**Background**

Hospital wards need an emergency cart: a wheeled drawer cabinet that one nurse pushes to a collapsed patient, with drugs, airway equipment, defibrillator and infusions on board. We make hospital furniture and expect to sell 3,000 a year.

**Goals**

- Five groups of supplies, each in its own drawer: two with items up to 50 mm high, two up to 80 mm and one up to 180 mm. Items are up to 320 mm long, with 10 kg in each drawer. Staff rearrange the cells without tools.
- One key locks every drawer. A locked drawer withstands a 150 N tug.
- A 10 kg defibrillator, 360 x 240 mm, is held securely and can face any side.
- Four 2 kg infusion bags hang at least 1,450 mm above the floor in use. Their support drops below 1,300 mm for travel. Staff will steer by it, with 50 N.
- A writing surface for an A4 sheet carries 5 kg and stows away.
- There is a lidded waste bin, and a place for a 1 litre sharps pot and a 500 ml pump bottle. The pump may be pushed with 100 N.

**Constraints**

- It passes end on through an 800 mm door opening.
- The worktop is 800 to 1,050 mm above the floor.
- Loaded and shut, it stands on a 10 degree slope (IEC 60601-1). With every drawer open and full, it stands on a level floor.
- Empty mass is 40 kg at most, but standing safely comes first.
- One end is lifted over sills by the handle, with 450 N.
- It is wiped daily with alcohol disinfectant, at 10 to 40 °C.
- Works cost is 600 euros at most, and tooling must pay back within three years.
- Fitters have hand tools and a small bench press.

## Design

**What the open drawers do to the cart**

1. **Tipping sets the layout.** A full drawer weighs about 13 kg, 3 kg of it the drawer itself. Run out 400 mm, its centre is 410 mm in front of the cart's middle. The front castors stand 90 mm in front of the columns' axes, so their wheels can swivel in to 260 mm (206 + 90 − 36). Each open drawer therefore pulls over with 13 x 0.15 = 1.95 kg m. With the castors under the columns it would be 3.1.

2. **The chassis is the counterweight.** A steel plate, 636 x 472 x 15.88 mm, carries castors and columns directly, the castors on arms 64 mm wide. Its 510 x 180 mm window lies towards the front, so its 28 kg is centred 26 mm behind the middle and gives 28 x 0.286 = 8.0 kg m. The rest of the cart gives about as much.
   - Five drawers out: 9.8 kg m against 15.8. Without the plate, they would tip the cart.
   - With the castors under the columns, four out would just balance and five would fall.
   - Wheels 44 mm further forward would only balance five. A base brought forward over its whole width would be under the team's feet; the arms leave 490 mm between them.
   - At 73 kg, a castor with its wheel turned outward bends its arm with 716 x (90 + 36) / 2,690 = 34 MPa.
   - An interlock would stop the team from opening several drawers at once.

   All five drawers leave 15.8 − 9.8 = 6.0 kg m in hand. The mass misses the brief's 40 kg and stays open until the buyer has answered.

3. **Four castors of 100 mm, rated 80 kg.** Cart and load come to about 145 kg. If two diagonal castors carry it all, each takes 73 kg. Two have brakes.

**A cabinet from one extrusion**

4. **Columns and panels.** A folded steel cabinet needs large bending tools and paint all over; a moulded body needs a mould 750 mm deep. One aluminium extrusion, 40 x 56 mm with 1.9 mm walls, makes all four columns. It includes the panel grooves, screw ports and a fin for the slides. The panels are flat ABS sheet, cut without a mould. They have 1.5 mm of room at the top and at each side; over 20 °C the 718 mm high back panel grows 718 x 0.00008 x 20 = 1.1 mm.

5. **Drawers on one slide size.** Stock 35 x 400 mm full-extension slides carry 25 kg a pair. Longer ones would move the load further out. Fronts at pitches of 80, 80, 120, 120 and 240 mm fill the 640 mm between base and lock. All five share one pull and one label holder, which saves tools. The slides need 12.7 to 13.5 mm a side, closer than a large moulding holds, so each tub carries them on sprung pads set for 13.1 mm. Slotted strips make the cells.

**One turn for five drawers**

6. **A sliding bar.** Five cylinders would cost five turns in an emergency. Instead a steel bar rises in the groove of the right front column and puts a catch into a notch in each tub. The lock's pin stands 7 mm off centre and swings from 45 degrees below to 45 above, which lifts the bar 9.9 mm. Starting level, it would lift only 7. After 2.5 mm of clearance, 7.4 mm engages. The tub's skirt is 2.1 mm thick at its lower edge, so at 150 N it bears 150 / (2.1 x 7.4) = 10 MPa.

**Loads above the worktop**

7. **Tray and pole stand on the rear columns.** Fixed to the plastic top, they would bend it. The tray turns on a 19 x 3 mm stainless post in a steel socket, clamped by a knob. 100 N at the tray's far edge, 264 mm out, gives 26 N m and 50 MPa in the post. The hole for the post's pin is 6.8 mm in the tray, so the pin grips only steel and doesn't leave the ABS stressed under disinfectant.

8. **The pole drops into its column.** A 16 mm tube slides through a collet and down the hollow column, which gives 534 mm of travel without a telescope. The collet grips all round; I estimate 210 N against 87 N of bags and pole. A steel outer tube and a corner plate take the side load into the column.

9. **A trough under the top.** Bent steel sheet ties the columns, carries the writing shelf's slides and closes off the locked top drawer when the shelf is out. The top is one ABS moulding with a rim on three sides and a bow handle. Slanted ribs stiffen the handle, and its roots are screwed to steel corner plates.

10. **Side containers hang.** Basket, box and bin drop over steel hangers and lift off for cleaning. The basket's hanger is 180 mm long, so it reaches the corners, where the side walls bring in a push on the pump.

**Making**

- Top, base, fascia, tubs, fronts, pulls, shelf, tray: moulded ABS, with draft and even walls.
- Dividers, basket, box, bin: moulded PP. Label holders: clear PC.
- Columns: extruded, sawn, drilled, tapped, powder coated.
- Castor plate: plasma cut from stock plate, with all holes drilled in one jig that sets the column spacing.
- Trough, hangers, backing rails: laser cut, bent, zinc plated. Lock bar: the same, but flat.
- Pole, post, outer tube: sawn stainless tube. Corner plates: laser cut stainless, the rear one welded to the outer tube. Hooks: bent stainless wire.
- Socket, collet and collet body: turned. Pole hub: moulded ABS. Collet nut: moulded acetal.
- Bought: slides, castors, lock, knob, pins, rivets, screws, straps, pot and bottle.

**Assembly**

1. Screw the base to the plate, then the columns, then the castors.
2. Rivet the hangers to the side panels and slide the three panels down their grooves.
3. Lay the lock bar in its groove and rivet on the outer slides, which trap it.
4. Fit the trough, then the corner plates, the rear one with outer tube and pole.
5. Lower the top over the pole; fit the socket and screw the top from below.
6. Fit lock and fascia.
7. Build up the drawers and shelf and push them in.
8. Hang the containers.
9. Pin the tray to its post with the post held in jaws, and stand it in the socket. Fit collet, nut and hub.

**Check against the brief**

- Item sizes: met. The tubs are 59, 99 and 219 mm deep inside, and over 380 mm long.
- 10 kg a drawer: slides met; floor sag to be tested.
- Cells without tools: met.
- One key: met. 150 N tug: to be tested. A drawer left ajar keeps the key from turning.
- Defibrillator: met for size (412 x 272 mm inside) and full turn; the clamp's hold is to be tested.
- Bags: met, at about 1,650 mm raised; the hooks' tops drop to about 1,150 mm. Grip and 50 N steering: to be tested.
- A4: met, 308 mm wide and 389 mm clear of the top. 5 kg: to be tested.
- Bin, pot and bottle: met. 100 N on the pump: to be tested. With walls of 2.2 mm, I estimate 28 MPa in the basket's corner against PP's 30, and the sharps pot hangs there too. The basket's walls are therefore 4.4 mm thick, which leaves 28 x 2.2 / 4.4 = 14 MPa at most; it costs 0.2 kg of PP.
- Door: met, 766 mm with the tray square. The braked front castor, turned outward, reaches 206 + 90 + 106 = 402 mm to the front with its pedal, and the hooks' tips 364 to the rear. A tray turned to the rear reaches 206 + 264 = 470 and would then no longer pass, so it must be set square first.
- Worktop: met, 917 mm.
- 10 degree slope: met for tipping. The brakes' hold is to be tested: the two braked wheels bear about half the weight, so they need a friction of 2 x tan 10° = 0.35. With the rear castors under the columns, I estimate 9.5 degrees backward at the worst setting, with the pole raised and the tray raised and turned to the rear. They stand 35 mm further back, which gives tan 9.5° x 205 / 170 = tan 11.4°. 170 x (tan 10° / tan 9.5° − 1) = 9 mm would just do for the slope, but their stems must clear the columns and foot screws. The pole must be lowered to travel.
- All drawers open and full: met, with 6.0 kg m in hand.
- Mass: missed, about 72 kg. Without the plate it would still be 44. Will the buyer accept this?
- Sill lift: missed with a full load, when raising one end takes about 600 N. The handle's strength at 450 N is to be tested, and at the full cart's force too. The one nurse who brings the cart can't lift that, so sills on its way need ramps: will the buyer lay them?
- Disinfectant: to be tested.
- 10 to 40 °C: met for the panels' room; their silicone beads must stay elastic.
- Cost and payback: not costed; prices for the pieces and moulds, the assembly time and the selling price must settle both first. The shared extrusion, slides and pull, and the sheet panels, serve them.
- Hand tools and bench press: met.

Other thin places are the hub's M3 thread in 2 mm tube walls, the 2.4 mm of plastic round the collet nut's thread, and the screw caps' shallow barbs. Before release, the M3 thread and the barbs need a pull test, and the nut's hoop stress when tightened must be worked out.

design.py (build123d, millimetres) builds the pieces and their assembly, and ends with product, the parts list, where each made piece names the folder of its shop programs. Its other words: bodies: what moves as one, the first standing still; joins: how the copies of a body hold; joints: a tree, each at 0 in the pose drawn; stops: copies that meet at the end of a range; loops: pins that close a linkage; rolls: how it runs on the floor; order: each copy with the way it comes from, and how far; show: about six seconds of the product at work; along: threaded on before the wire is fixed; carries: the load of its use; yearly: how many are made in a year; spec: the ratings, loads, sizes and flows of such a product. Part 1 of 3:

FILE: design.py
"""Emergency cart: five drawers under one lock, a side shelf, a defibrillator tray and an infusion pole."""
import math

from build123d import *


# Columns and panels. Places in a column's section count from its corner at (BAY, COL_Y).
BAY, COL_Y = 262, 172  # half the room between the columns, across and in depth
COL_W, COL_D, COL_FOOT, COL_TOP = 40, 56, 151, 900
COL_WALL, SIDE_GROOVE, BACK_GROOVE, GROOVE_DEEP, SCREW_PAD = 1.9, 4.8, 4, 10, (9, 5)
FIN, FIN_LOW, FIN_TOP = 27, 182, 826  # the fin that carries the slides
AXIS_X, AXIS_Y = 286, 206  # post and pole stand on the columns' axes
PORTS, PORT_CORE, PORT_THREAD = [(18.5, 50.5), (33, 7)], 5, 18  # M6 screw ports
SIDE_X, BACK_Y = 284, 200  # outer faces of the panels
SIDE_T, BACK_T, PANEL_PLAY = 4, 3, 1.5
STEEL, RAIL_Y, RAIL_BACK, RAIL_END, RAIL_WEB, RAIL_LOW = 1.9, 168, 232, 303, 279, 834  # top frame
SCREW_HOLE, FLOAT_HOLE, SCREW_PILOT, BOSS, WASHER_T = 4.6, 6, 3.3, 8.4, 1  # for 4.2 tapping screws
RIVET_HOLE, COLUMN_PILOT = 4.1, 3.7  # the pilot is for 4.2 tapping screws in aluminium

# Base and castors
SHELL = 4  # wall of base and top
BASE_LOW, DECK, BASE_X, BASE_Y, BASE_BOW, LOBE = 135, 180, 352, 244, 640, 55
PLATE_L, PLATE_W, PLATE_T, PLATE_WINDOW, PLATE_BAR = 630, 472, 15.88, (510, 180), 60
PLATE_LOW, BASE_RIB_X = COL_FOOT - PLATE_T, 95
CASTOR_Y = (-296, 241)  # outside the columns, against tipping by open drawers and on a slope
ARM_L, ARM_Y, ARM_W, COVER_W, COVER_TOP = CASTOR_Y[1] - CASTOR_Y[0], sum(CASTOR_Y) / 2, 64, 80, 166  # the plate's arms and their covers
BASE_SCREWS = [(x, y) for x in (-BASE_RIB_X, BASE_RIB_X) for y in (-216, 216)]
WHEEL_D, WHEEL_W, TRAIL, FORK_W, FORK_TOP = 100, 32, 36, 48, -13.1
STEM_HEX, STEM_HEX_H = 19, 10  # for an ordinary open spanner
AXLE_Z, PEDAL_AT, PEDAL_TURN = WHEEL_D / 2 - PLATE_LOW, (44, -24), 12

# Top
TOP_X, TOP_Y, TOP_LOW, TOP_Z, WELL_Z, RIM_Z, TOWER_Z = 311, 245, 897, 934, 917, 969, 973
RIM_X, RIM_FRONT, RIM_BACK, RIM_W, RIM_R, WELL_FRONT, TOWER_R = 305, -212, 236, 18, 130, -226, 24
NECK_W, NECK_L, NECK_TURN = 34, 28, 48  # a hollow neck joins each tower to the rim
HANDLE_X, HANDLE_R, HANDLE_W = 410, 320, 32
TOP_SCREWS = [(x, y) for x in (-200, 0, 200) for y in (-180, 180)]
TOP_RIB_LOW, HANDLE_SCREW, HANDLE_RIBS, CORNER_T = 887, (320, 192), range(-30, 31, 6), 4.76
FRAME_TOP = COL_TOP + STEEL

# Ball slides, 35 x 400, full extension. They run in a room of 12.7 to 13.5, and are drawn as fitted in the middle of that.
SLIDE_H, SLIDE_L, SLIDE_T, SLIDE_STEEL, SLIDE_FRONT = (35, 28, 21), 400, 13.1, 1, -204
PAD_D, PAD_H, BAND_L, BAND_H, BAND_SLOT = 12, 1, 46, 15, 2  # the sprung seats of the inner rails
BALL, BALL_ROWS, BALL_Z = 3.3, (15.25, 11.75), 7.6
CABINET_HOLES, DRAWER_HOLES, SLIDE_HOLE = (37, 357), (35, 365), 4.5  # the end holes of a stock 35 x 400 slide, from its front

# Drawers. Heights in a drawer count from the top of its pull.
SHALLOW, MEDIUM, DEEP = 80, 120, 240
PITCHES, FIRST_DRAWER, DRAWER_GAP = (SHALLOW, SHALLOW, MEDIUM, MEDIUM, DEEP), 821, 2.5
DRAWN_OUT = ((0, 0), (130, 200), (200, 340), (0, 0), (0, 0))  # middle rail, drawer
DRAWER_TOPS = [FIRST_DRAWER - sum(PITCHES[:k]) for k in range(len(PITCHES))]
SKIN, FRONT_W, FRONT_BACK, FRONT_Y, FRONT_BOW = 2.5, 520, -210, -238, 3400
SCOOP_Z, SCOOP_EDGE, SCOOP_DEEP, SCOOP_LEAN, SCOOP_R = -65, 310, 23, 25, 10
PULL_EDGE = [(257, -3), (243, -16), (215, -24), (152, -28), (126, -33), (0, -35)]
PULL_T, LABEL_W, LABEL_H, LABEL_Z = 3, 120, 26, -18
TUB_W, TUB_L, TUB_RIM, TUB_WALL, TUB_DRAFT = 461, 400, -5, 3, 0.7
TUB_Y, TUB_X, SKIRT_LOW, SLIDE_Z = FRONT_BACK + TUB_L / 2, BAY - SLIDE_T - PAD_H, -62, -28
FRONT_SCREW_X, GRIP_SCREW_X, PULL_SCREW_Z = 200, 70, -15
SLEEVE, FRONT_HOLE = 11.2, 5.6  # wide enough for the mouldings' scatter
FLOOR_RIB, FLOOR_CELLS = 9, 8  # ribs keep a loaded floor clear of the drawer below
STRIP_T, STRIP_SLOT, STRIP_HELD, CROSS_L, LONG_L, CROSS_PITCH, LONG_PITCH = 2, 2.4, 8, 446, 386, 28, 25
STRIP_H = {SHALLOW: 56, MEDIUM: 96, DEEP: 96}
STATIONS = [(k - 6.5) * LONG_PITCH for k in range(14)]
CROSS_AT, LONG_AT = STATIONS[2::3], (-4 * CROSS_PITCH, 0, 4 * CROSS_PITCH)

# Fascia and central lock
FASCIA_W, FASCIA_H, FASCIA_D, FASCIA_Z = 562, 72, 13, 860
CAP_W, CAP_H, CAP_T = 13, 55, 3
CAP_X = 267  # over the columns, into which the fascia is screwed
FASCIA_SCREWS, FASCIA_SEAT = (-18, 18), 3.5
LEG_W, LEG_X, LEG_L, BARB = 10, 5.2, 9.4, 0.6  # the cap's two snap legs
LOCK_X, LOCK_D = 235, 19
LOCK_EARS, LOCK_FLANGE, THROW, LOCK_PIN = 17, 18, 7, 5
BAR_T, BAR_Y, CATCH_H, CATCH_X, CATCH_GAP, NOTCH = 3.42, BACK_GROOVE / 2 - BACK_Y, 16, 240, 2.5, (8, 10)
STROKE = THROW * math.sqrt(2)  # the pin swings from 45 degrees below to 45 above
KEY_EYE, RING_R = 27, 11.5

# Side shelf
SHELF_Z, SHELF_LOW, SHELF_FRONT, SHELF_SLIDE_Z, SHELF_OUT = 879, 840, -300, 854, (155, 352)
SHELF_Y, LIP_W, LIP_LOW, LIP_TOP = RAIL_Y - SLIDE_T - PAD_H, 338, 820, 882

# Basket, box and bin. Each leans by its taper, so that its back lies flat on its hanger.
HANG_X = 304
HANGER_T, HANGER_L, HANGER_R, HANGER_LIP, HANGER_LEG, HANGER_ROWS, HANGER_STEP = 2.66, 100, 4, 100, 48, (14, 38), 42
BASKET_HANGER_L = 180  # reaches to the basket's corners, where its side walls bring in a push on the pump
BACKING_T, BACKING_L, BACKING_H, BACKING_D = 1.52, 340, 80, 15.5
POCKET_DEEP, GUIDE_DEEP = 36, 80
TUB_SKIN, BASKET_SKIN = 2.2, 4.4  # the basket also takes a push on the pump
BASKET, BASKET_LEAN, BASKET_SLOPE, SLAT_PITCH, SLAT_GAP = (164, 248, 130), 6, 15, 27, 14
BIN, BIN_LEAN = (176, 160, 250), 4
BASKET_AT, BIN_AT, BOX_AT = (0, 818), (-HANGER_STEP, 470), (HANGER_STEP, 760)  # y and z of the top of the back
LID_TOP, LID_H, FLAP_X, FLAP_W, FLAP_HINGE, FLAP_OPEN = 10, 44, (16, 166), 140, (23.5, 4), 108
PIN_D, PIN_SEAT, PIN_EYE, LUG_W, LUG_LOW = 2.5, 2.45, 2.9, 14, -2  # the flap's grooved pins, and the lugs that carry them

# Defibrillator tray
SOCKET_D, SOCKET_TOP, KNOB_Z, KNOB_D, KNOB_STUD = 36, 1042, 1014, 40, 35
POST_D, POST_WALL = 19, 3
SOCKET_BORE, SOCKET_DEEP, SOCKET_NECK, SOCKET_HOLE, POST_L, POST_LIFT = 19.5, 120, (19, 3), 11, 160, 60
SOCKET_Z, NUT_HEX = FRAME_TOP + 2, 13  # on the head of its hexagonal rivet nut
DOWEL_D, DOWEL_Y, DOWEL_L, DOWEL_IN = 4, -12, 20, 11
TRAY_L, TRAY_W, TRAY_H, TRAY_Z, TRAY_OFF, TRAY_HUB, TRAY_RIB = 420, 280, 30, 1094, 54, 46, 128
TRAY_SLOT_Z, TRAY_SLOTS, STRAP_Y, STRAP_W, STRAP_T = 19, (-110, 0, 110), 85, 25, 1.2
TRAY_WALL, HUB_SLEEVE, POST_PIN_D, POST_PIN_Z = 3.2, 21.4, 6, -38
TRAY_PIN_HOLE = 6.8  # clears the ISO 8752 pin, 6.4 to 6.7 across when free, so that it grips the steel post only
ARCHED_STRAP = [(-172, 40), (-130, 38), (-80, 12), (-35, 14), (60, 84), (105, 68), (150, 64), (182, 44)]
LYING_STRAP = [(-172, 52), (-120, 46), (-60, 32), (0, 28), (70, 36), (130, 42), (182, 44)]

# Infusion pole
POLE_D, POLE_TOP, POLE_TURN = 16, 1424, 13
POLE_L, POLE_WALL, POLE_BORE, STOP_PIN_Z = 760, 2, 16.5, 10
BODY_D, BODY_H, NUT_D, NUT_H, NUT_Z = 31, 32, 35, 29, 35  # heights count from the tower
OUTER_D, OUTER_WALL, OUTER_LOW, OUTER_TOP, OUTER_SEAT, BODY_SUNK = 20, 1.6, 880, 995, 20.2, 8  # the pole's outer tube
TOWER_HOLES = [((-AXIS_X, AXIS_Y), SOCKET_D + 0.5), ((AXIS_X, AXIS_Y), BODY_D + 1)]
NUT_THREAD, THREAD_PITCH, THREAD_TOP, RELIEF, NUT_TAPPED, NUT_ROOM = 30, 2, 50, 3, 18, 25.5
COLLET_D, COLLET_CONE, CONE_L, COLLET_SLIT = 23, 8, 14, 2.381
HUB_Z, HUB_H, HUB_NECK, HUB_R, HUB_SCREW_Z = 1369, 65, (12.3, 15), 37, 45
WIRE, HOOK_LEG, HOOK_BEND, HOOK_RISE, HOOK_ARM, CURL_R, CURL, CURL_ROLL, HOOK_TIP = 6, 18, 9, 24, 121, 18, 255, -25, 12
HOOK_ANGLES = range(45, 360, 90)
HOOK_SEAT, HOOK_BORE = (14, 31), 6.1  # radius and height of the seats in which the hooks are bonded
HUB_SCREW_SEAT, HUB_SCREW_HOLE = 10.2, 3.4

UP, DOWN = (Align.CENTER, Align.CENTER, Align.MIN), (Align.CENTER, Align.CENTER, Align.MAX)
CORNERS = [(1, 1), (-1, -1), (-1, 1), (1, -1)]


def tan(degrees):
    return math.tan(math.radians(degrees))


def level(at, z0, z1):
    """The plane at z0 that looks toward z1."""
    return Plane((*at, z0), x_dir=(1, 0, 0), z_dir=(0, 0, z1 - z0))


def block(length, width, radius, z0, z1, draft, at=(0, 0)):
    """A block with round corners that narrows from z0 toward z1."""
    with BuildPart() as part:
        with BuildSketch(level(at, z0, z1)):
            RectangleRounded(length, width, radius) if radius else Rectangle(length, width)
        extrude(amount=abs(z1 - z0), taper=draft)
    return part.part


def peg(diameter, z0, z1, draft=0, at=(0, 0)):
    """A round boss that narrows from z0 toward z1."""
    with BuildPart() as part:
        with BuildSketch(level(at, z0, z1)):
            Circle(diameter / 2)
        extrude(amount=abs(z1 - z0), taper=draft)
    return part.part


def turned(*profile):
    """A body of revolution about z, from (radius, z) points."""
    with BuildPart() as part:
        with BuildSketch(Plane.XZ):
            Polygon(*profile, align=None)
        revolve(axis=Axis.Z)
    return part.part


def rod(diameter, start, way, length):
    return Solid.make_cylinder(diameter / 2, length, Plane(start, z_dir=way))


def top_edges(part):
    return part.faces().sort_by(Axis.Z)[-1].edges()


# ---------------------------------------------------------------- cabinet

def column_outline(grow=0):
    with BuildSketch() as outline:
        with Locations((COL_W / 2, COL_D / 2)):
            Rectangle(COL_W + 2 * grow, COL_D + 2 * grow)
        corners = outline.vertices().sort_by(lambda v: (v.X, v.Y))
        for corner, radius in zip(corners, (0.5, 2.5, 10, 18)):
            fillet(outline.vertices().sort_by_distance(corner)[0], max(radius + grow, 0.5))
    return outline.sketch


def column_section():
    """Hollow, with a fin, two screw ports and two grooves: one for a side panel, one for the back panel or the lock bar."""
    grooves = [((0, BACK_Y - BACK_GROOVE / 2 - COL_Y), 2 * GROOVE_DEEP, BACK_GROOVE), ((SIDE_X - SIDE_GROOVE / 2 - BAY, 0), SIDE_GROOVE, 2 * GROOVE_DEEP)]
    with BuildSketch() as hollow:
        add(column_outline(-COL_WALL))
        for at, x, y in grooves:
            with Locations(at):
                RectangleRounded(x + 2 * COL_WALL, y + 2 * COL_WALL, COL_WALL, mode=Mode.SUBTRACT)
        with Locations(*PORTS):
            Circle(PORT_CORE + 0.3, mode=Mode.SUBTRACT)
        with Locations((0, COL_D)):
            Rectangle(*SCREW_PAD, align=(Align.MIN, Align.MAX), mode=Mode.SUBTRACT)
    with BuildSketch() as section:
        add(column_outline())
        with Locations((0, -FIN)):
            Rectangle(COL_WALL, FIN + 1, align=(Align.MIN, Align.MIN))
        add(hollow.faces().sort_by(SortBy.AREA)[-1], mode=Mode.SUBTRACT)
        for at, x, y in grooves:
            with Locations(at):
                Rectangle(x, y, mode=Mode.SUBTRACT)
        with Locations(*PORTS):
            Circle(PORT_CORE / 2, mode=Mode.SUBTRACT)
    return section.sketch


def column_holes(hand):
    """(mouth, way, diameter, wall) of the holes for the slides and the fascia. A column has those of a front and of a rear one."""
    rivets = [abs(SLIDE_FRONT + y) - COL_Y for y in CABINET_HOLES]
    return ([((0, y, z + SLIDE_Z - COL_FOOT), (hand, 0, 0), RIVET_HOLE, COL_WALL) for y in rivets for z in DRAWER_TOPS]
            + [((hand * (CAP_X - BAY), COL_D, FASCIA_Z + z - COL_FOOT), (0, -1, 0), COLUMN_PILOT, SCREW_PAD[1]) for z in FASCIA_SCREWS])


def make_column(hand):
    length = COL_TOP - COL_FOOT
    with BuildPart() as column:
        extrude(column_section(), amount=length, dir=(0, 0, 1))
        with Locations(*[(x, y, z) for x, y in PORTS for z in (0, length - PORT_THREAD)]):
            Cylinder(3, PORT_THREAD, align=UP, mode=Mode.SUBTRACT)  # M6
        add([block(2 * FIN, 2 * FIN, 0, z0 - COL_FOOT, z1 - COL_FOOT, 0, (0, -FIN)) for z0, z1 in ((COL_FOOT, FIN_LOW), (FIN_TOP, COL_TOP))], mode=Mode.SUBTRACT)
        if hand < 0:
            mirror(about=Plane.YZ, mode=Mode.REPLACE)
        add([rod(d, at, way, wall + 1) for at, way, d, wall in column_holes(hand)], mode=Mode.SUBTRACT)
    return column.part


def port_places(sx, sy):
    return [(sx * (BAY + x), sy * (COL_Y + y)) for x, y in PORTS]


def arm_cover(side, inset):
    """The base's cover over the plate's arms on one side; between the castors it lies inside the base."""
    with BuildPart() as cover:
        add(block(COVER_W - 2 * inset, ARM_L + COVER_W - 2 * inset, 32 - inset, BASE_LOW, COVER_TOP - inset, 2, (side * AXIS_X, ARM_Y)))
        fillet(top_edges(cover), 6 - inset)
    return cover.part


def base_form(inset):
    with BuildPart() as form:
        with BuildSketch(Plane.XY.offset(BASE_LOW)) as plan:
            Rectangle(2 * BASE_X + 2, 2 * (BASE_Y - inset))
            for side in (-1, 1):
                with Locations(Location((side * (BASE_X - BASE_BOW), 0, 0), (0, 0, 90))):
                    Circle(BASE_BOW - inset, mode=Mode.INTERSECT)
            with GridLocations(2 * AXIS_X, 2 * AXIS_Y, 2, 2):
                Circle(LOBE - inset)
            fillet(plan.vertices().filter_by(lambda v: abs(abs(v.Y) - AXIS_Y) > 1), 30 + inset)
        extrude(amount=DECK - inset - BASE_LOW, taper=2)
        fillet(top_edges(form), 12 - inset)
        add([arm_cover(side, inset) for side in (-1, 1)])
    return form.part


def column_sleeves(grow):
    with BuildPart() as sleeves:
        with BuildSketch(Plane.XY.offset(DECK)), Locations((BAY, COL_Y)):
            add(column_outline(0.9 + grow))
        extrude(amount=COL_FOOT - DECK, taper=0.6)
        mirror(about=Plane.YZ)
        mirror(about=Plane.XZ)
    return sleeves.part


def make_base():
    """A cover over the castor plate; the columns pass through it."""
    with BuildPart() as ribs:
        add([block(2 * BASE_X, 2.6, 0, DECK - 1, COL_FOOT, 0.6, (0, y)) for y in (-190, 0, 190)])
        add([block(2.6, 3 * BASE_Y, 0, DECK - 1, COL_FOOT, 0.6, (side * x, 0)) for x in (BASE_RIB_X, 280) for side in (-1, 1)])
        add([peg(BOSS + 0.6, DECK - 1, COL_FOOT, 0.6, at) for at in BASE_SCREWS])
        add([peg(SCREW_PILOT + 0.2, COL_FOOT, DECK - SHELL, 0.55, at) for at in BASE_SCREWS], mode=Mode.SUBTRACT)
        add([peg(16, COL_FOOT - 1, DECK, at=at) for at in CASTORS], mode=Mode.SUBTRACT)  # room for the castors' stems
        add(base_form(SHELL / 2), mode=Mode.INTERSECT)
    with BuildPart() as base:
        add(base_form(0))
        add(base_form(SHELL), mode=Mode.SUBTRACT)
        add([ribs.part, column_sleeves(3.4)])
        add(column_sleeves(0), mode=Mode.SUBTRACT)
    return base.part


CASTORS = [(sx * AXIS_X, CASTOR_Y[sy > 0]) for sx, sy in CORNERS]
PORT_PLACES = [at for corner in CORNERS for at in port_places(*corner)]


def plate_outline():
    with BuildSketch() as outline:
        RectangleRounded(PLATE_L, PLATE_W, 30)
        with Locations(*[(side * AXIS_X, ARM_Y) for side in (-1, 1)]):
            RectangleRounded(ARM_W, ARM_L + ARM_W, 24)
        fillet(outline.vertices().filter_by(lambda v: abs(abs(v.Y) - PLATE_W / 2) < 1), 8)  # the arms' roots
        with Locations((0, PLATE_BAR - PLATE_W / 2)):
            RectangleRounded(*PLATE_WINDOW, 20, align=(Align.CENTER, Align.MIN), mode=Mode.SUBTRACT)
    return outline.sketch


def make_castor_plate():
    """The chassis. Castors and columns bear on it, metal on metal, and its broad back is the counterweight to the open drawers"""
    with BuildPart() as plate:
        extrude(plate_outline(), amount=PLATE_T)
        with Locations(*CASTORS):
            Hole(6)  # M12, for the castors' stems
        with Locations(*BASE_SCREWS):
            Hole(FLOAT_HOLE / 2)
        with Locations(*PORT_PLACES), Locations(Rot(180, 0, 0)):
            CounterSinkHole(3.3, 6.72, counter_sink_angle=90)  # ISO 10642 M6
    return plate.part


def hanger_rivets(at):
    return [(at[0] + y, at[1] - HANGER_LIP - z) for y in (-HANGER_STEP, HANGER_STEP) for z in HANGER_ROWS]


def panel_outline(half, hangers=(), window=False):
    """Drawn upright, from the base's deck."""
    with BuildSketch() as outline:
        Rectangle(2 * (half + GROOVE_DEEP - PANEL_PLAY), COL_TOP - DECK - PANEL_PLAY, align=(Align.CENTER, Align.MIN))
        for at in hangers:
            with Locations(*[(y, z - DECK) for y, z in hanger_rivets(at)]):
                Circle(RIVET_HOLE / 2, mode=Mode.SUBTRACT)
        if window:  # the way out for the shelf
            with Locations((0, RAIL_LOW - DECK)):
                RectangleRounded(2 * RAIL_Y - 2, TOP_Z - RAIL_LOW, 3, align=(Align.CENTER, Align.MIN), mode=Mode.SUBTRACT)
    return outline.sketch


def make_panel(thickness, half, hangers=(), window=False):
    with BuildPart() as panel:
        extrude(panel_outline(half, hangers, window), amount=thickness)
    return panel.part


def make_right_panel():
    return make_panel(SIDE_T, COL_Y, (BASKET_AT, BIN_AT))


def make_left_panel():
    return make_panel(SIDE_T, COL_Y, (BOX_AT,), window=True)


def make_back_panel():
    return make_panel(BACK_T, BAY)


RAIL_RIVETS = [x - RAIL_WEB for x in CABINET_HOLES]
RAIL_FLAT = RAIL_Y + 2 * STEEL  # where the bend ends


def frame_holes():
    """In the top frame's flanges: for screws, the socket's rivet nut and pin, and the pole's outer tube."""
    with BuildSketch() as holes:
        for places, d in ((PORT_PLACES, 6.6), (TOP_SCREWS, FLOAT_HOLE), ([(-AXIS_X, AXIS_Y + DOWEL_Y)], DOWEL_D + 0.2), ([(AXIS_X, AXIS_Y)], OUTER_D + 4)):
            with Locations(*places):
                Circle(d / 2)
        with Locations((-AXIS_X, AXIS_Y)):
            RegularPolygon(NUT_HEX / 2, 6, major_radius=False)
    return holes.sketch

def make_top_frame():
    """A trough with two flanges. It ties the four columns, carries the top and the shelf's slides, and shuts the shelf's bay off from the drawers"""
    web, floor, flange = RAIL_Y + STEEL / 2, RAIL_LOW - STEEL / 2, COL_TOP + STEEL / 2
    with BuildPart() as frame:
        with BuildSketch(Plane.YZ):
            with BuildLine():
                FilletPolyline((0, floor), (web, floor), (web, flange), (RAIL_BACK, flange), radius=1.5 * STEEL)
            trace(line_width=STEEL)
        extrude(amount=RAIL_WEB, both=True)
        with BuildSketch(Plane.XY.offset(COL_TOP)), Locations((0, RAIL_FLAT + 1)):
            RectangleRounded(2 * RAIL_END, RAIL_BACK - RAIL_FLAT - 1, 3, align=(Align.CENTER, Align.MIN))
        extrude(amount=STEEL)
        add([rod(RIVET_HOLE, (x, RAIL_Y, SHELF_SLIDE_Z), (0, 1, 0), STEEL) for x in RAIL_RIVETS], mode=Mode.SUBTRACT)
        mirror(about=Plane.XZ)
        extrude(Pos(0, 0, COL_TOP) * frame_holes(), amount=STEEL, dir=(0, 0, 1), mode=Mode.SUBTRACT)
    return frame.part


def corner_outline():
    ear, low, back = HANDLE_SCREW[0] + 9, COL_Y - 2, RAIL_BACK - 1
    with BuildSketch() as outline:
        Polygon((BAY + 4, low), (ear, low), (ear, HANDLE_SCREW[1] + 8), (RAIL_END - 4, back), (BAY + 4, back), align=None)
        fillet(outline.vertices(), 6)
        for places, d in ((port_places(1, 1), 6.6), ([HANDLE_SCREW], FLOAT_HOLE), ([(AXIS_X, AXIS_Y)], OUTER_SEAT)):
            with Locations(*places):
                Circle(d / 2, mode=Mode.SUBTRACT)
    return outline.sketch


def make_corner_plate():
    """Screwed on each right column, it holds a root of the handle; the rear one also carries the pole's outer tube"""
    with BuildPart() as plate:
        extrude(corner_outline(), amount=CORNER_T)
    return plate.part


def rim_prism(half, front, back, radius, z0, z1, front_radius=0):
    with BuildPart() as prism:
        with BuildSketch(Plane.XY.offset(z0)) as plan:
            with Locations((0, (front + back) / 2)):
                Rectangle(2 * half, back - front)
            fillet(plan.vertices().group_by(Axis.Y)[-1], radius)
            if front_radius:
                fillet(plan.vertices().group_by(Axis.Y)[0], front_radius)
        extrude(amount=z1 - z0, taper=2)
    return prism.part

def top_form(inset):
    """The top as a solid; with an inset, the room under it."""
    root, crest, centre = TOP_Z - 9, RIM_Z - inset, Location((HANDLE_X - HANDLE_R, 0, 0), (0, 0, 180))
    with BuildPart() as well:
        add(rim_prism(RIM_X - RIM_W + inset, WELL_FRONT - inset, RIM_BACK - RIM_W + inset, RIM_R - RIM_W + inset, TOWER_Z, WELL_Z - inset, 12 + inset))
        fillet(well.faces().sort_by(Axis.Z)[0].edges(), 7 + inset)
    with BuildPart() as rim:
        add(rim_prism(RIM_X - inset, RIM_FRONT + inset, RIM_BACK - inset, RIM_R - inset, root, crest))
        add(well.part, mode=Mode.SUBTRACT)
        left, right = top_edges(rim).filter_by(Axis.X).group_by(Axis.Y)[0].sort_by(Axis.X)
        fillet(right, 10 - inset)
        fillet(rim.edges().sort_by_distance(left.center())[0], 40 - inset)
        fillet(top_edges(rim).filter_by(lambda e: e.length > 30), 6 - inset)
    with BuildPart() as form:
        with BuildSketch(Plane.XY.offset(TOP_LOW)) as plan:
            with Locations(centre):
                Circle(HANDLE_R - inset)
                Rectangle(HANDLE_X - HANDLE_R + TOP_X - inset, 2 * HANDLE_R, align=(Align.MIN, Align.CENTER))
            Rectangle(4 * TOP_X, 2 * (TOP_Y - inset), mode=Mode.INTERSECT)
            fillet(plan.vertices(), 20 - inset)
        extrude(amount=TOP_Z - inset - TOP_LOW, taper=1.5)
        with BuildSketch(Plane.XY.offset(TOP_Z)) as grip:  # the opening behind the handle
            with Locations(centre):
                Circle(HANDLE_R - HANDLE_W + inset)
            Rectangle(2 * (TOP_X - inset), 2 * HANDLE_R, mode=Mode.SUBTRACT)
            fillet(grip.vertices(), 12 + inset)
        extrude(amount=TOP_LOW - TOP_Z, taper=1.5, mode=Mode.SUBTRACT)
        fillet(top_edges(form), 7 - inset)
        add(well.part, mode=Mode.SUBTRACT)
        add(rim.part)
        with Locations(*[Location((side * AXIS_X, AXIS_Y, 0), (0, 0, -side * NECK_TURN)) for side in (-1, 1)]):
            add(peg(2 * (TOWER_R - inset), root, TOWER_Z - inset, 1))
            add(block(NECK_W - 2 * inset, NECK_L, 0, root, crest - 1, 1, (0, -NECK_L / 2)))
    return form.part


def handle_ribs():
    """Slanted ribs keep the handle from twisting, and a ribbed boss at each root stands on a corner plate"""
    under, seat, (x, y) = TOP_Z - SHELL + 1, FRAME_TOP + CORNER_T, HANDLE_SCREW
    with BuildPart() as ribs:
        for k, angle in enumerate(HANDLE_RIBS):
            with Locations(Location((HANDLE_X - HANDLE_R, 0, 0), (0, 0, angle))), Locations(Location((HANDLE_R - HANDLE_W / 2, 0, 0), (0, 0, 45 * (-1) ** k))):
                add(block(HANDLE_W + 6, 2.4, 0, under, seat, 0.6))
        for side in (-1, 1):
            add([peg(BOSS + 0.6, under, seat, 0.6, (x, side * y)), block(36, 2.4, 0, under, seat, 0.6, (x + 7, side * y)), block(2.4, 64, 0, under, seat, 0.6, (x, side * (y - 2)))])
            add(peg(SCREW_PILOT + 0.2, seat, under - 1, 0.55, (x, side * y)), mode=Mode.SUBTRACT)
        add(top_form(SHELL / 2), mode=Mode.INTERSECT)
    return ribs.part


def make_top(drilled=True):
    seat, under = FRAME_TOP, WELL_Z - SHELL + 1
    with BuildPart() as top:
        add(top_form(0))
        add(top_form(SHELL), mode=Mode.SUBTRACT)
        add([block(2.6, 2 * RAIL_Y - 6, 0, under, TOP_RIB_LOW, 0.6, (x, 0)) for x in range(-200, 201, 100)])  # ribs
        add(peg(5.8, under, TOP_RIB_LOW, 0.6))  # the sprue's stump
        add([block(2.5, 2 * RAIL_Y + 20, 0, under, seat, 0.6, (x, 0)) for x in range(-200, 201, 100)])
        add([peg(BOSS + 0.4, under, seat, 1, at) for at in TOP_SCREWS])
        add([peg(SCREW_PILOT, seat, seat + 12, at=at) for at in TOP_SCREWS], mode=Mode.SUBTRACT)
        add(handle_ribs())
        add([peg(d if drilled else d - 2, TOWER_Z - SHELL, TOWER_Z, 0 if drilled else 1, at) for at, d in TOWER_HOLES], mode=Mode.SUBTRACT)
    return top.part


# ---------------------------------------------------------------- fascia and lock (z is the way out of the fascia, y is up)

def oblong(length, width, z0, z1, draft=0, x=0):
    with BuildPart() as part:
        with BuildSketch(level((x, 0), z0, z1)):
            SlotOverall(length, width, rotation=90)
        extrude(amount=abs(z1 - z0), taper=draft)
    return part.part


def make_fascia():
    inside, flange = FASCIA_D - 1, FASCIA_D - LOCK_FLANGE
    with BuildPart() as fascia:
        add(block(FASCIA_W, FASCIA_H, 4, 0, FASCIA_D, 1))
        fillet(top_edges(fascia), 2)
        add(block(FASCIA_W - 6, FASCIA_H - 6, 1, 0, FASCIA_D - 3, 1), mode=Mode.SUBTRACT)
        for x in (-CAP_X, CAP_X):
            add(oblong(CAP_H + 4, CAP_W + 4, inside, 0, 1, x))
            add(oblong(CAP_H, CAP_W, FASCIA_D, FASCIA_D - CAP_T, 0, x), mode=Mode.SUBTRACT)
            add(oblong(CAP_H - 2, CAP_W - 2, FASCIA_D - CAP_T, FASCIA_SEAT, 1, x), mode=Mode.SUBTRACT)
            with BuildSketch(), Locations((x, 0)):
                Rectangle(CAP_W, LEG_W + 0.6)  # the cap's barbs catch at this window's edges
                with Locations(*[(0, y) for y in FASCIA_SCREWS]):
                    SlotOverall(SCREW_HOLE + 1.6, SCREW_HOLE)
            extrude(amount=FASCIA_SEAT, taper=1, mode=Mode.SUBTRACT)
        add(peg(LOCK_D + 0.4, 0, FASCIA_D, at=(LOCK_X, 0)), mode=Mode.SUBTRACT)
        for y in (-LOCK_EARS, LOCK_EARS):
            add(peg(6.4, inside, flange, 0.6, (LOCK_X, y)))
            add(peg(2.3, flange, FASCIA_D - 3, at=(LOCK_X, y)), mode=Mode.SUBTRACT)
    return fascia.part


def make_screw_cap():
    ledge = FASCIA_SEAT + CAP_T - FASCIA_D
    with BuildPart() as cap:
        with BuildSketch(Plane.XZ):
            Polygon((LEG_X - 1.1, 0), (LEG_X, 0), (LEG_X, ledge + 0.1), (LEG_X + BARB, ledge - 0.5), (LEG_X, -LEG_L), (LEG_X - 0.9, -LEG_L), align=None)
        extrude(amount=LEG_W / 2, both=True)
        mirror(about=Plane.YZ)
        add(oblong(CAP_H - 1, CAP_W - 0.4, 0, CAP_T))
        chamfer(top_edges(cap), 0.5)
    return cap.part


def make_lock_barrel():
    with BuildPart() as barrel:
        add(peg(LOCK_D, 2, -LOCK_FLANGE))
        chamfer(top_edges(barrel), 1)
        add(oblong(2 * LOCK_EARS + 10, LOCK_D + 1, -LOCK_FLANGE, -LOCK_FLANGE - 2))
        Hole(6.55)
        with GridLocations(0, 2 * LOCK_EARS, 1, 2):
            Hole(1.6)
    return barrel.part


def make_lock_plug():
    back = -LOCK_FLANGE - 2.1
    with BuildPart() as plug:
        add([peg(13, 2, back), peg(20, back, back - 2)])
        add(peg(LOCK_PIN, back - 2, -52, at=(STROKE / 2, -STROKE / 2)))
        with Locations((0, 0, 2)):
            Box(2.1, 7.6, 16, align=DOWN, mode=Mode.SUBTRACT)  # keyway
    return plug.part


def make_key_blade():
    with BuildPart() as blade:
        with BuildSketch(Plane.YZ):
            Polygon((-3.75, 12), (-3.75, -11), (0, -14), (3.75, -11), (2.5, -8), (3.75, -6), (2.5, -3), (3.75, 0), (3.75, 12), align=None)
        extrude(amount=1, both=True)
    return blade.part


def make_key_bow():
    with BuildPart() as bow:
        with BuildSketch(Plane.YZ):
            with Locations((0, KEY_EYE - 8)):
                RectangleRounded(22, 26, 8)
            with Locations((0, KEY_EYE)):
                Circle(2.2, mode=Mode.SUBTRACT)
        extrude(amount=2.5, both=True)
        add(make_key_blade(), mode=Mode.SUBTRACT)
    return bow.part


def make_key_ring():
    with BuildPart() as ring:
        Torus(RING_R, 0.8)
    return ring.part


def lock_bar_outline():
    """Drawn unlocked, as it stands: a spine in the column's groove, a catch under each drawer's skirt, and a slotted head."""
    back, pin_z = BAY + GROOVE_DEEP - 0.3, FASCIA_Z - STROKE / 2
    catches = [z + SKIRT_LOW - CATCH_GAP - CATCH_H for z in DRAWER_TOPS]
    corner = (Align.MIN, Align.MIN)
    with BuildSketch() as outline:
        with Locations((BAY + 0.3, catches[-1])):
            Rectangle(GROOVE_DEEP - 0.6, pin_z - catches[-1], align=corner)
        with Locations(*[(CATCH_X, z) for z in catches]):
            Rectangle(back - CATCH_X, CATCH_H, align=corner)
        with Locations((LOCK_X - 5, pin_z - 10)):
            Rectangle(back - LOCK_X + 5, 20, align=corner)
        fillet(outline.vertices(), 1.5)
        with Locations((LOCK_X + (THROW + STROKE / 2) / 2, pin_z)):
            SlotCenterToCenter(5, LOCK_PIN + 0.5, mode=Mode.SUBTRACT)
    return outline.sketch


def make_lock_bar():
    with BuildPart() as bar:
        extrude(lock_bar_outline(), amount=BAR_T)
    return bar.part


# ---------------------------------------------------------------- drawers and shelf

def lean(z):
    """How far a tub's wall stands in at the height z."""
    return (TUB_RIM - z) * tan(TUB_DRAFT)


def tub_floor(pitch):
    return 4 - pitch + FLOOR_RIB + TUB_WALL


def front_screws(pitch):
    return [(side * x, z) for x, z in ((GRIP_SCREW_X, PULL_SCREW_Z), (FRONT_SCREW_X, PULL_SCREW_Z), (FRONT_SCREW_X, 31 - pitch)) for side in (-1, 1)]


TUB_RIVETS = [((side * (TUB_X + PAD_H), SLIDE_FRONT + y, SLIDE_Z), (-side, 0, 0)) for side in (-1, 1) for y in DRAWER_HOLES]


def band_slots(rivets):
    """Each rivet's pad stands on a band between two slots, which gives sideways and takes up the moulding's scatter"""
    with BuildPart() as slots:
        with BuildSketch(*[Plane(mouth, x_dir=(way[1], way[0], 0), z_dir=way) for mouth, way in rivets]), GridLocations(0, BAND_H + BAND_SLOT, 1, 2):
            SlotOverall(BAND_L, BAND_SLOT)
        extrude(amount=PAD_H + SKIN + 1)
    return slots.solids()


def rail_seats(body, rivets, drilled):
    with BuildPart() as seated:
        add([body, *[rod(PAD_D, mouth, way, PAD_H + 1) for mouth, way in rivets]])
        add(band_slots(rivets), mode=Mode.SUBTRACT)
        if drilled:
            add([rod(RIVET_HOLE, mouth, way, PAD_H + SKIN + 1) for mouth, way in rivets], mode=Mode.SUBTRACT)
    return seated.part


def lock_notch():
    """In the right skirt; the lock bar's catch rises into it"""
    return block(10, NOTCH[0], 0, SKIRT_LOW, SKIRT_LOW + NOTCH[1], 0, (TUB_X + 1, BAR_Y))


def tub_front_holes(pitch):
    return [rod(FRONT_HOLE, (x, FRONT_BACK + lean(z) + TUB_WALL + 1, z), (0, -1, 0), 30) for x, z in front_screws(pitch)]


def floor_cells(pitch):
    """The room between the ribs under a tub's floor."""
    under, at = tub_floor(pitch) - TUB_WALL, (0, TUB_Y)
    low = under - FLOOR_RIB
    inset = lean(low) + TUB_WALL
    with BuildPart() as cells:
        add(block(TUB_W - 2 * inset, TUB_L - 2 * inset, 9 - inset, low, under, 1, at))
        shares = [k / FLOOR_CELLS - 0.5 for k in range(1, FLOOR_CELLS)]
        add([block(2, TUB_L, 0, under, low, 1, (share * TUB_W, TUB_Y)) for share in shares], mode=Mode.SUBTRACT)
        add([block(TUB_W, 2, 0, under, low, 1, (0, TUB_Y + share * TUB_L)) for share in shares], mode=Mode.SUBTRACT)
        add(peg(6, under, low, 1, at), mode=Mode.SUBTRACT)
    return cells.solids()


def make_tub(pitch, drilled=True):
    floor, at = tub_floor(pitch), (0, TUB_Y)
    inner, outer = TUB_W / 2 - lean(SKIRT_LOW), TUB_X - SKIN + (SLIDE_Z - SKIRT_LOW) * tan(TUB_DRAFT)
    cell = (TUB_L - 2 * lean(SKIRT_LOW) - 2) / 3
    with BuildPart() as room:
        add(block(TUB_W - 2 * TUB_WALL, TUB_L - 2 * TUB_WALL, 6, TUB_RIM, floor, TUB_DRAFT, at))
        fillet(room.faces().sort_by(Axis.Z)[0].edges(), 1.5)
        rib = block(15, 2.8, 0, floor, floor + STRIP_H[pitch] - 3, 0.55)
        with Locations(*[(side * (CROSS_L / 2 - STRIP_HELD + 7.5), TUB_Y + y + dy) for side in (-1, 1) for y in STATIONS for dy in (-2.6, 2.6)]):
            add(rib, mode=Mode.SUBTRACT)  # pairs of ribs hold the cross dividers
    with BuildPart() as tub:
        add(block(TUB_W, TUB_L, 9, TUB_RIM, floor - TUB_WALL - FLOOR_RIB, TUB_DRAFT, at))
        fillet(tub.faces().sort_by(Axis.Z)[0].edges(), 1.5)
        with BuildSketch(Plane.YZ), Locations((TUB_Y, TUB_RIM)):  # the wide rim, whose skirts carry the slides
            Trapezoid(TUB_L, TUB_RIM - SKIRT_LOW, 90 - TUB_DRAFT, rotation=180, align=(Align.CENTER, Align.MIN))
        extrude(amount=TUB_X, both=True)
        add([block(outer - inner, cell - 2, 0, SKIRT_LOW, TUB_RIM - TUB_WALL, TUB_DRAFT, (side * (inner + outer) / 2, TUB_Y + k * cell))
             for side in (-1, 1) for k in (-1, 0, 1)], mode=Mode.SUBTRACT)
        add([room.part, lock_notch(), *floor_cells(pitch), *tub_front_holes(pitch)], mode=Mode.SUBTRACT)
    return rail_seats(tub.part, TUB_RIVETS, drilled)


def bow(inset):
    """All that lies behind the bowed face of a drawer front."""
    with BuildPart() as room:
        with BuildSketch(Plane.XY.offset(20)):
            with Locations((0, FRONT_Y + FRONT_BOW)):
                Circle(FRONT_BOW - inset)
            with Locations((0, FRONT_BACK)):
                Rectangle(FRONT_W + 20, 100, mode=Mode.INTERSECT)
        extrude(amount=-300)
    return room.part


def scoop(grow):
    """The hollow for the fingers, which reaches up behind the pull."""
    with BuildPart() as hollow:
        with BuildSketch(Plane((0, FRONT_Y - PULL_T, SCOOP_Z + SCOOP_EDGE), z_dir=(0, 1, 0))):
            Circle(SCOOP_EDGE + PULL_T * tan(SCOOP_LEAN) + grow / math.cos(math.radians(SCOOP_LEAN)))
        extrude(amount=PULL_T + SCOOP_DEEP + grow, taper=SCOOP_LEAN)
        fillet(hollow.faces().sort_by(Axis.Y)[-1].edges(), SCOOP_R + grow)
    return hollow.part


def front_form(pitch, inset, scooped=True):
    height = pitch - DRAWER_GAP - SKIN
    with BuildPart() as form:
        with BuildSketch(Plane.XZ.offset(-FRONT_BACK)), Locations((0, -SKIN - height / 2)):
            RectangleRounded(FRONT_W - 2 * inset, height - 2 * inset, 4 - inset)
        extrude(amount=40, taper=1)
        add(bow(inset), mode=Mode.INTERSECT)
        if scooped:
            add(scoop(inset), mode=Mode.SUBTRACT)
    return form.part


def front_boss(diameter, x, z, draft, inset):
    """A boss from the inside of the bowed face back to the tub's leaning wall."""
    with BuildPart() as boss:
        add(Plane.XZ * peg(diameter, -FRONT_Y, -FRONT_BACK - 4, draft, (x, z)))
        add(bow(inset), mode=Mode.INTERSECT)
        split(bisect_by=Plane((0, FRONT_BACK, TUB_RIM), z_dir=(0, -1, -tan(TUB_DRAFT))))
    return boss.part


def front_pilot(x, z, inset):
    """A boss's core hole, down to the inside of the bowed face."""
    return (Plane.XZ * peg(SCREW_PILOT + 0.2, -FRONT_BACK - 4, -FRONT_Y, 0.55, (x, z))) & bow(inset)


def make_front(pitch):
    with BuildPart() as front:
        add(front_form(pitch, 0))
        add(front_form(pitch, SKIN), mode=Mode.SUBTRACT)
        for x, z in front_screws(pitch):
            if z == PULL_SCREW_Z:  # a sleeve for the pull's boss
                add(front_boss(SLEEVE + 3.6, x, z, 0.6, 1) - scoop(1))
                add(Plane.XZ * peg(SLEEVE, -FRONT_Y, -FRONT_BACK - 4, 0.6, (x, z)), mode=Mode.SUBTRACT)
            else:
                add(front_boss(BOSS + 0.4, x, z, 0.6, 1))
                add(front_pilot(x, z, SKIN), mode=Mode.SUBTRACT)
    return front.part


def make_pull():
    tip, *_, kink, shoulder, middle = PULL_EDGE
    with BuildPart() as pull:
        with BuildSketch(Plane.XZ.offset(-FRONT_BACK)):
            with BuildLine():
                Polyline((0, 1), (tip[0], 1), tip)
                Spline(*PULL_EDGE[:-2])
                Line(kink, shoulder)
                TangentArc(middle, shoulder, tangent=(1, 0))
                mirror(about=Plane.YZ)
            make_face()
        extrude(amount=40)
        with BuildSketch(Plane.XZ.offset(-FRONT_BACK)):
            Rectangle(2 * tip[0] - 0.2, 60, align=(Align.CENTER, Align.MAX))
        extrude(amount=40, taper=1, mode=Mode.INTERSECT)
        add(bow(-PULL_T), mode=Mode.INTERSECT)
        add(front_form(SHALLOW, 0, scooped=False), mode=Mode.SUBTRACT)
        for x, z in front_screws(SHALLOW)[:4]:
            add(front_boss(BOSS + 0.4, x, z, 0.6, -1))
            add(front_pilot(x, z, 0), mode=Mode.SUBTRACT)
    return pull.part


def make_label_holder():
    with BuildPart() as holder:
        with Locations((0, FRONT_Y, LABEL_Z)):
            Box(LABEL_W, 20, LABEL_H)
        add(bow(-PULL_T - 2.2), mode=Mode.INTERSECT)
        add(bow(-PULL_T), mode=Mode.SUBTRACT)
        with Locations((0, FRONT_Y - PULL_T + 4.4, LABEL_Z + 3)):
            Box(LABEL_W - 8, 10, LABEL_H, mode=Mode.SUBTRACT)  # the card slips in from above
    return holder.part


def make_divider(length, height, slots):
    """A strip with slots to half its height, from the edge at +y."""
    with BuildPart() as strip:
        with BuildSketch() as outline:
            Rectangle(length, height)
            with Locations(*[(x, height / 2 - 0.3) for x in slots]):
                Rectangle(STRIP_SLOT, height, mode=Mode.SUBTRACT)
            fillet(outline.vertices().filter_by(lambda v: abs(v.Y) > 1), 4)
        extrude(amount=STRIP_T / 2, both=True)
    return strip.part


def make_cross_divider(pitch):
    return make_divider(CROSS_L, STRIP_H[pitch], [k * CROSS_PITCH for k in range(-7, 8)])


def make_long_divider(pitch):
    return make_divider(LONG_L, STRIP_H[pitch], STATIONS)


SHELF_RIVETS = [((x - RAIL_WEB, side * (SHELF_Y + PAD_H), SHELF_SLIDE_Z), (0, -side, 0)) for side in (-1, 1) for x in DRAWER_HOLES]


def make_shelf(drilled=True):
    back = SLIDE_L - RAIL_WEB
    cell, half = (back - SHELF_FRONT - 1.7) / 4, SHELF_Y - SKIN + (SHELF_SLIDE_Z - SHELF_LOW) * tan(0.6)
    with BuildPart() as shelf:
        with BuildSketch(Plane.XZ):
            Polygon((SHELF_FRONT - 1, SHELF_LOW), (back - 0.5, SHELF_LOW), (back, SHELF_Z), (SHELF_FRONT - 1, SHELF_Z), align=None)
        extrude(amount=SHELF_Y, both=True)
        add([block(cell - 1.6, 2 * half, 2, SHELF_LOW, SHELF_Z - 3, 0.6, (SHELF_FRONT + (k + 0.5) * cell - 0.2, 0)) for k in range(4)], mode=Mode.SUBTRACT)
        add([block(4, LIP_W, 1.5, SHELF_Z, z, 0.6, (SHELF_FRONT - 1.5, 0)) for z in (LIP_LOW, LIP_TOP)])
    return rail_seats(shelf.part, SHELF_RIVETS, drilled)


def slide_channel(height, web, lip, turned_in, back, front, tracks=(), balls=()):
    """One member of a ball slide. The cabinet lies at z = 0, and the slide opens to +x."""
    steel = SLIDE_STEEL
    with BuildPart() as rail:
        with BuildSketch(Plane.YZ.offset(back)), Locations((0, (web + lip) / 2)):
            Rectangle(height, abs(lip - web))
            Rectangle(height - 2 * steel, abs(lip - web) - 2 * steel, mode=Mode.SUBTRACT)
            with Locations((0, math.copysign(steel, lip - web))):
                Rectangle(height - 2 * steel - 2 * turned_in, abs(lip - web), mode=Mode.SUBTRACT)
        extrude(amount=front - back)
        for side in (-1, 1):
            for k in tracks:
                add(rod(BALL, (back, side * BALL_ROWS[k], BALL_Z), (1, 0, 0), SLIDE_L), mode=Mode.SUBTRACT)
            for k, start in balls:  # the caged rows of balls, as bars
                add(rod(BALL - 0.03, (start, side * BALL_ROWS[k], BALL_Z), (1, 0, 0), 0.44 * SLIDE_L))
    return rail.part

def stop_tabs(x, z0, z1):
    return Compound([block(3, 3, 0, z0, z1, 0, (x + 1.5, y)) for y in (-7, 7)])


def make_cabinet_rail():
    with BuildPart() as rail:
        add(slide_channel(SLIDE_H[0], 0, SLIDE_T - 1.8, 1.5, -SLIDE_L, 0, tracks=[0]))
        add([block(3, 12, 0, 0, SLIDE_T - 3, 0, (1.5 - SLIDE_L, 0)), stop_tabs(-3, 0, 3)])
        with Locations(*[(-x, 0) for x in CABINET_HOLES]):
            Hole(SLIDE_HOLE / 2)
    return rail.part


def make_middle_rail():
    with BuildPart() as rail:
        add(slide_channel(SLIDE_H[1], 3.4, SLIDE_T - 1.4, 1.5, 3 - SLIDE_L, -1, balls=[(0, -0.96 * SLIDE_L), (1, -0.48 * SLIDE_L)]))
        add([stop_tabs(-6 - SLIDE_L / 2, 1.4, 3.4), stop_tabs(-4, 3.4, 9.5)])
        with BuildSketch():  # openings through which the rivets are set
            with Locations(*[(-x, 0) for x in CABINET_HOLES]):
                Circle(5)
            with Locations((-SLIDE_L / 2, 0)):
                SlotOverall(86, 10)
        extrude(amount=5, mode=Mode.SUBTRACT)
    return rail.part


def make_drawer_rail():
    with BuildPart() as rail:
        add(slide_channel(SLIDE_H[2], SLIDE_T, 5.2, 0, 3 - SLIDE_L, 0, tracks=[1]))
        add(block(1, 16, 0, 4, SLIDE_T, 0, (-0.5, 0)))
        with Locations(*[(-x, 0) for x in DRAWER_HOLES]):
            Hole(SLIDE_HOLE / 2)
        with BuildSketch():  # the spare fixing slots
            with Locations((-DRAWER_HOLES[0] - 22, 0)):
                SlotOverall(12, SLIDE_HOLE)
            with Locations((-DRAWER_HOLES[0] + 13, 0)):
                SlotOverall(9, SLIDE_HOLE, rotation=90)
        extrude(amount=SLIDE_T, mode=Mode.SUBTRACT)
    return rail.part


def make_release_lever():
    """Springs in behind the middle rail's tabs, and keeps the drawer from being pulled out."""
    web = SLIDE_T - SLIDE_STEEL
    with BuildPart() as lever:
        with BuildSketch(Plane.XZ), Locations((-4 - SLIDE_L / 2, web)):
            Polygon((-50, 0), (-50, -1.2), (-38, -1.2), (0, -5.2), (0, -4), (-38, 0), align=None)
        extrude(amount=8.5, both=True)
    return lever.part


# ---------------------------------------------------------------- basket, box and bin (the origin is the top of the back)

HANGER_REACH = HANG_X - SIDE_X

def make_hanger(length=HANGER_L):
    """A Z of sheet: its leg is riveted through the panel to a backing rail, and its lip stands up into a container's hook."""
    t = HANGER_T
    with BuildPart() as hanger:
        with BuildSketch(Plane.XZ):
            with BuildLine():
                FilletPolyline((-t / 2, 0), (-t / 2, t / 2 - HANGER_LIP), (t / 2 - HANGER_REACH, t / 2 - HANGER_LIP), (t / 2 - HANGER_REACH, -HANGER_LIP - HANGER_LEG), radius=1.5 * t)
            trace(line_width=t)
        extrude(amount=length / 2, both=True)
        across = hanger.edges().filter_by(Axis.X).group_by(Axis.Z)
        fillet(across[0] + across[-1], HANGER_R)
        add([rod(RIVET_HOLE, (-HANGER_REACH, y, z), (1, 0, 0), t) for y, z in hanger_rivets((0, 0))], mode=Mode.SUBTRACT)
    return hanger.part


BACKING_Z = -HANGER_LIP - sum(HANGER_ROWS) / 2
BACKING_HOLES = [(k * HANGER_STEP, z - sum(HANGER_ROWS) / 2) for k in range(-2, 3) for z in HANGER_ROWS]


def make_backing_rail():
    """A channel behind a hanger. Its ends lie between the panel and the columns' fins, so the columns take the twist"""
    t, half = BACKING_T, (BACKING_H - BACKING_T) / 2
    with BuildPart() as rail:
        with BuildSketch(Plane.YZ):
            with BuildLine():
                FilletPolyline((-half, BACKING_D), (-half, t / 2), (half, t / 2), (half, BACKING_D), radius=1.5 * t)
            trace(line_width=t)
        extrude(amount=BACKING_L / 2, both=True)
        with Locations(*BACKING_HOLES):
            Hole(RIVET_HOLE / 2)
    return rail.part


def vessel(size, taper, radius, inset, top=0):
    length, width, height = size
    with BuildPart() as form:
        with Locations((length / 2, 0, top)):
            Box(length - 2 * inset, width - 2 * inset, top + height - inset, align=DOWN)
        draft(form.faces().filter_by(Axis.Z, reverse=True), Plane.XY, -taper)
        fillet(form.edges().group_by(Axis.Z)[1], radius - inset)
        fillet(form.faces().sort_by(Axis.Z)[0].edges(), 6 - inset)
    return form.part


def hook(hanger_l, skin=TUB_SKIN):
    """The pocket behind a container's top edge drops over the hanger's lip; its ends run on down as guides, against swinging."""
    gap, span, wall, inward = HANGER_T + 0.5, 1.01 * hanger_l, skin + 0.4, 14
    with BuildPart() as part:
        add(block(gap + wall + inward, span + 2 * skin + 2, 0, skin, -GUIDE_DEEP, 0.55, ((inward - gap - wall) / 2, 0)))
        room = block(gap + 2 * inward + 2 * GUIDE_DEEP * tan(0.55), span + 2 * GUIDE_DEEP * tan(0.55), 0, -GUIDE_DEEP, 0, 0.55, (inward - gap / 2, 0))
        add([room, Pos(-inward, 0) * room.split(Plane.XY.offset(-POCKET_DEEP), Keep.BOTTOM)], mode=Mode.SUBTRACT)
    return part.part


def rim_plane(skin):
    return Plane((0, 0, skin), x_dir=(0, 1, 0), z_dir=(tan(BASKET_SLOPE), 0, 1))


def make_box(hanger_l=HANGER_L, skin=TUB_SKIN):
    length, width, _ = BASKET
    rim = rim_plane(skin)
    with BuildPart() as box:
        add(block(length + 14, width + 14, 27, 8, -length * tan(BASKET_SLOPE) - 6, 3, (length / 2, 0)))
        split(bisect_by=rim.offset(0.2 - skin))  # the flange round the sloping rim
        add([vessel(BASKET, BASKET_LEAN, 20, 0, 8), hook(hanger_l, skin)])
        split(bisect_by=rim, keep=Keep.BOTTOM)
        add(vessel(BASKET, BASKET_LEAN, 20, skin, 8), mode=Mode.SUBTRACT)
    return box.part


def basket_slots(way):
    """The upright slots in the wall that faces this way."""
    length, width, height = BASKET
    with BuildPart() as slots:
        with Locations((length - 8, 0, 10 - height) if way[0] else (length / 2, way[1] * (width / 2 - 8), 10 - height)):
            with GridLocations(SLAT_PITCH, SLAT_PITCH, *((1, 7) if way[0] else (4, 1))):
                Box(*((40, SLAT_GAP) if way[0] else (SLAT_GAP, 40)), height, align=UP)
        split(bisect_by=Plane.XY.offset(-length * tan(BASKET_SLOPE) - 6) if way[0] else rim_plane(BASKET_SKIN).offset(-9), keep=Keep.BOTTOM)
    return slots.part


def make_basket():
    with BuildPart() as basket:
        add(make_box(BASKET_HANGER_L, BASKET_SKIN))
        add([basket_slots(way) for way in ((1, 0), (0, 1), (0, -1))], mode=Mode.SUBTRACT)
    return basket.part


def make_bin():
    with BuildPart() as body:
        add([vessel(BIN, BIN_LEAN, 26, 0, TUB_SKIN), hook(HANGER_L)])
        add(vessel(BIN, BIN_LEAN, 26, TUB_SKIN, TUB_SKIN), mode=Mode.SUBTRACT)
    return body.part


def hinge_holes(diameter, side):
    return rod(diameter, (FLAP_HINGE[0], side * (FLAP_W / 2 - 4), FLAP_HINGE[1]), (0, side, 0), 40)


def hinge_lugs(inner, thickness):
    """They carry a side wall on down under each pin, so that two diameters of plastic lie round its centre"""
    return [block(LUG_W, thickness, 0, FLAP_HINGE[1], LUG_LOW, 1, (FLAP_HINGE[0], side * (inner + thickness / 2))) for side in (-1, 1)]


def flap_form(grow, z0, z1, swing=0):
    with BuildPart() as form:
        with BuildSketch(Plane.XY.offset(z0)) as plan:
            with Locations(((sum(FLAP_X) - swing) / 2, 0)):
                Rectangle(FLAP_X[1] - FLAP_X[0] + 2 * grow + swing, FLAP_W + 2 * grow)
            fillet(plan.vertices().group_by(Axis.X)[-1], 18 + grow)
        extrude(amount=z1 - z0, taper=1)
    return form.part


def make_bin_rim():
    wall, low, at = TUB_SKIN, LID_TOP - LID_H, (BIN[0] / 2 - 3, 0)
    length, width = BIN[0] + 13, BIN[1] + 7
    with BuildPart() as rim:
        add(block(length, width, 28, low, LID_TOP, 1, at))
        fillet(top_edges(rim), 4)
        add(block(length - 2 * wall, width - 2 * wall, 28 - wall, low, LID_TOP - wall, 1, at), mode=Mode.SUBTRACT)
        add([block(1.6, width - 4, 0, LID_TOP - 1, wall, 1, (x, 0)) for x in (50, 125)])  # these rest on the bin
        add(flap_form(0.7 + wall, LID_TOP - 1, 0, 2))
        add(flap_form(0.7, LID_TOP, wall, 2), mode=Mode.SUBTRACT)
        add(flap_form(0.7, LID_TOP, -1, 2).split(Plane.YZ.offset(FLAP_X[1] - 20), Keep.BOTTOM), mode=Mode.SUBTRACT)  # the flap falls on the ledge that is left
        add(hinge_lugs(FLAP_W / 2 + 0.7, wall - 0.2))
        add([hinge_holes(PIN_SEAT, side) for side in (-1, 1)], mode=Mode.SUBTRACT)
    return rim.part


def make_flap():
    with BuildPart() as flap:
        add(flap_form(0, TUB_SKIN, LID_TOP))
        add(flap_form(-2, TUB_SKIN, LID_TOP - 2), mode=Mode.SUBTRACT)
        add(block(2.4, 80, 1, LID_TOP, LID_TOP + 4, 2, (FLAP_X[1] - 4, 0)))  # finger lip
        add(hinge_lugs(FLAP_W / 2 - 2, 1.9))
        add([hinge_holes(PIN_EYE, side) for side in (-1, 1)], mode=Mode.SUBTRACT)
    return flap.part
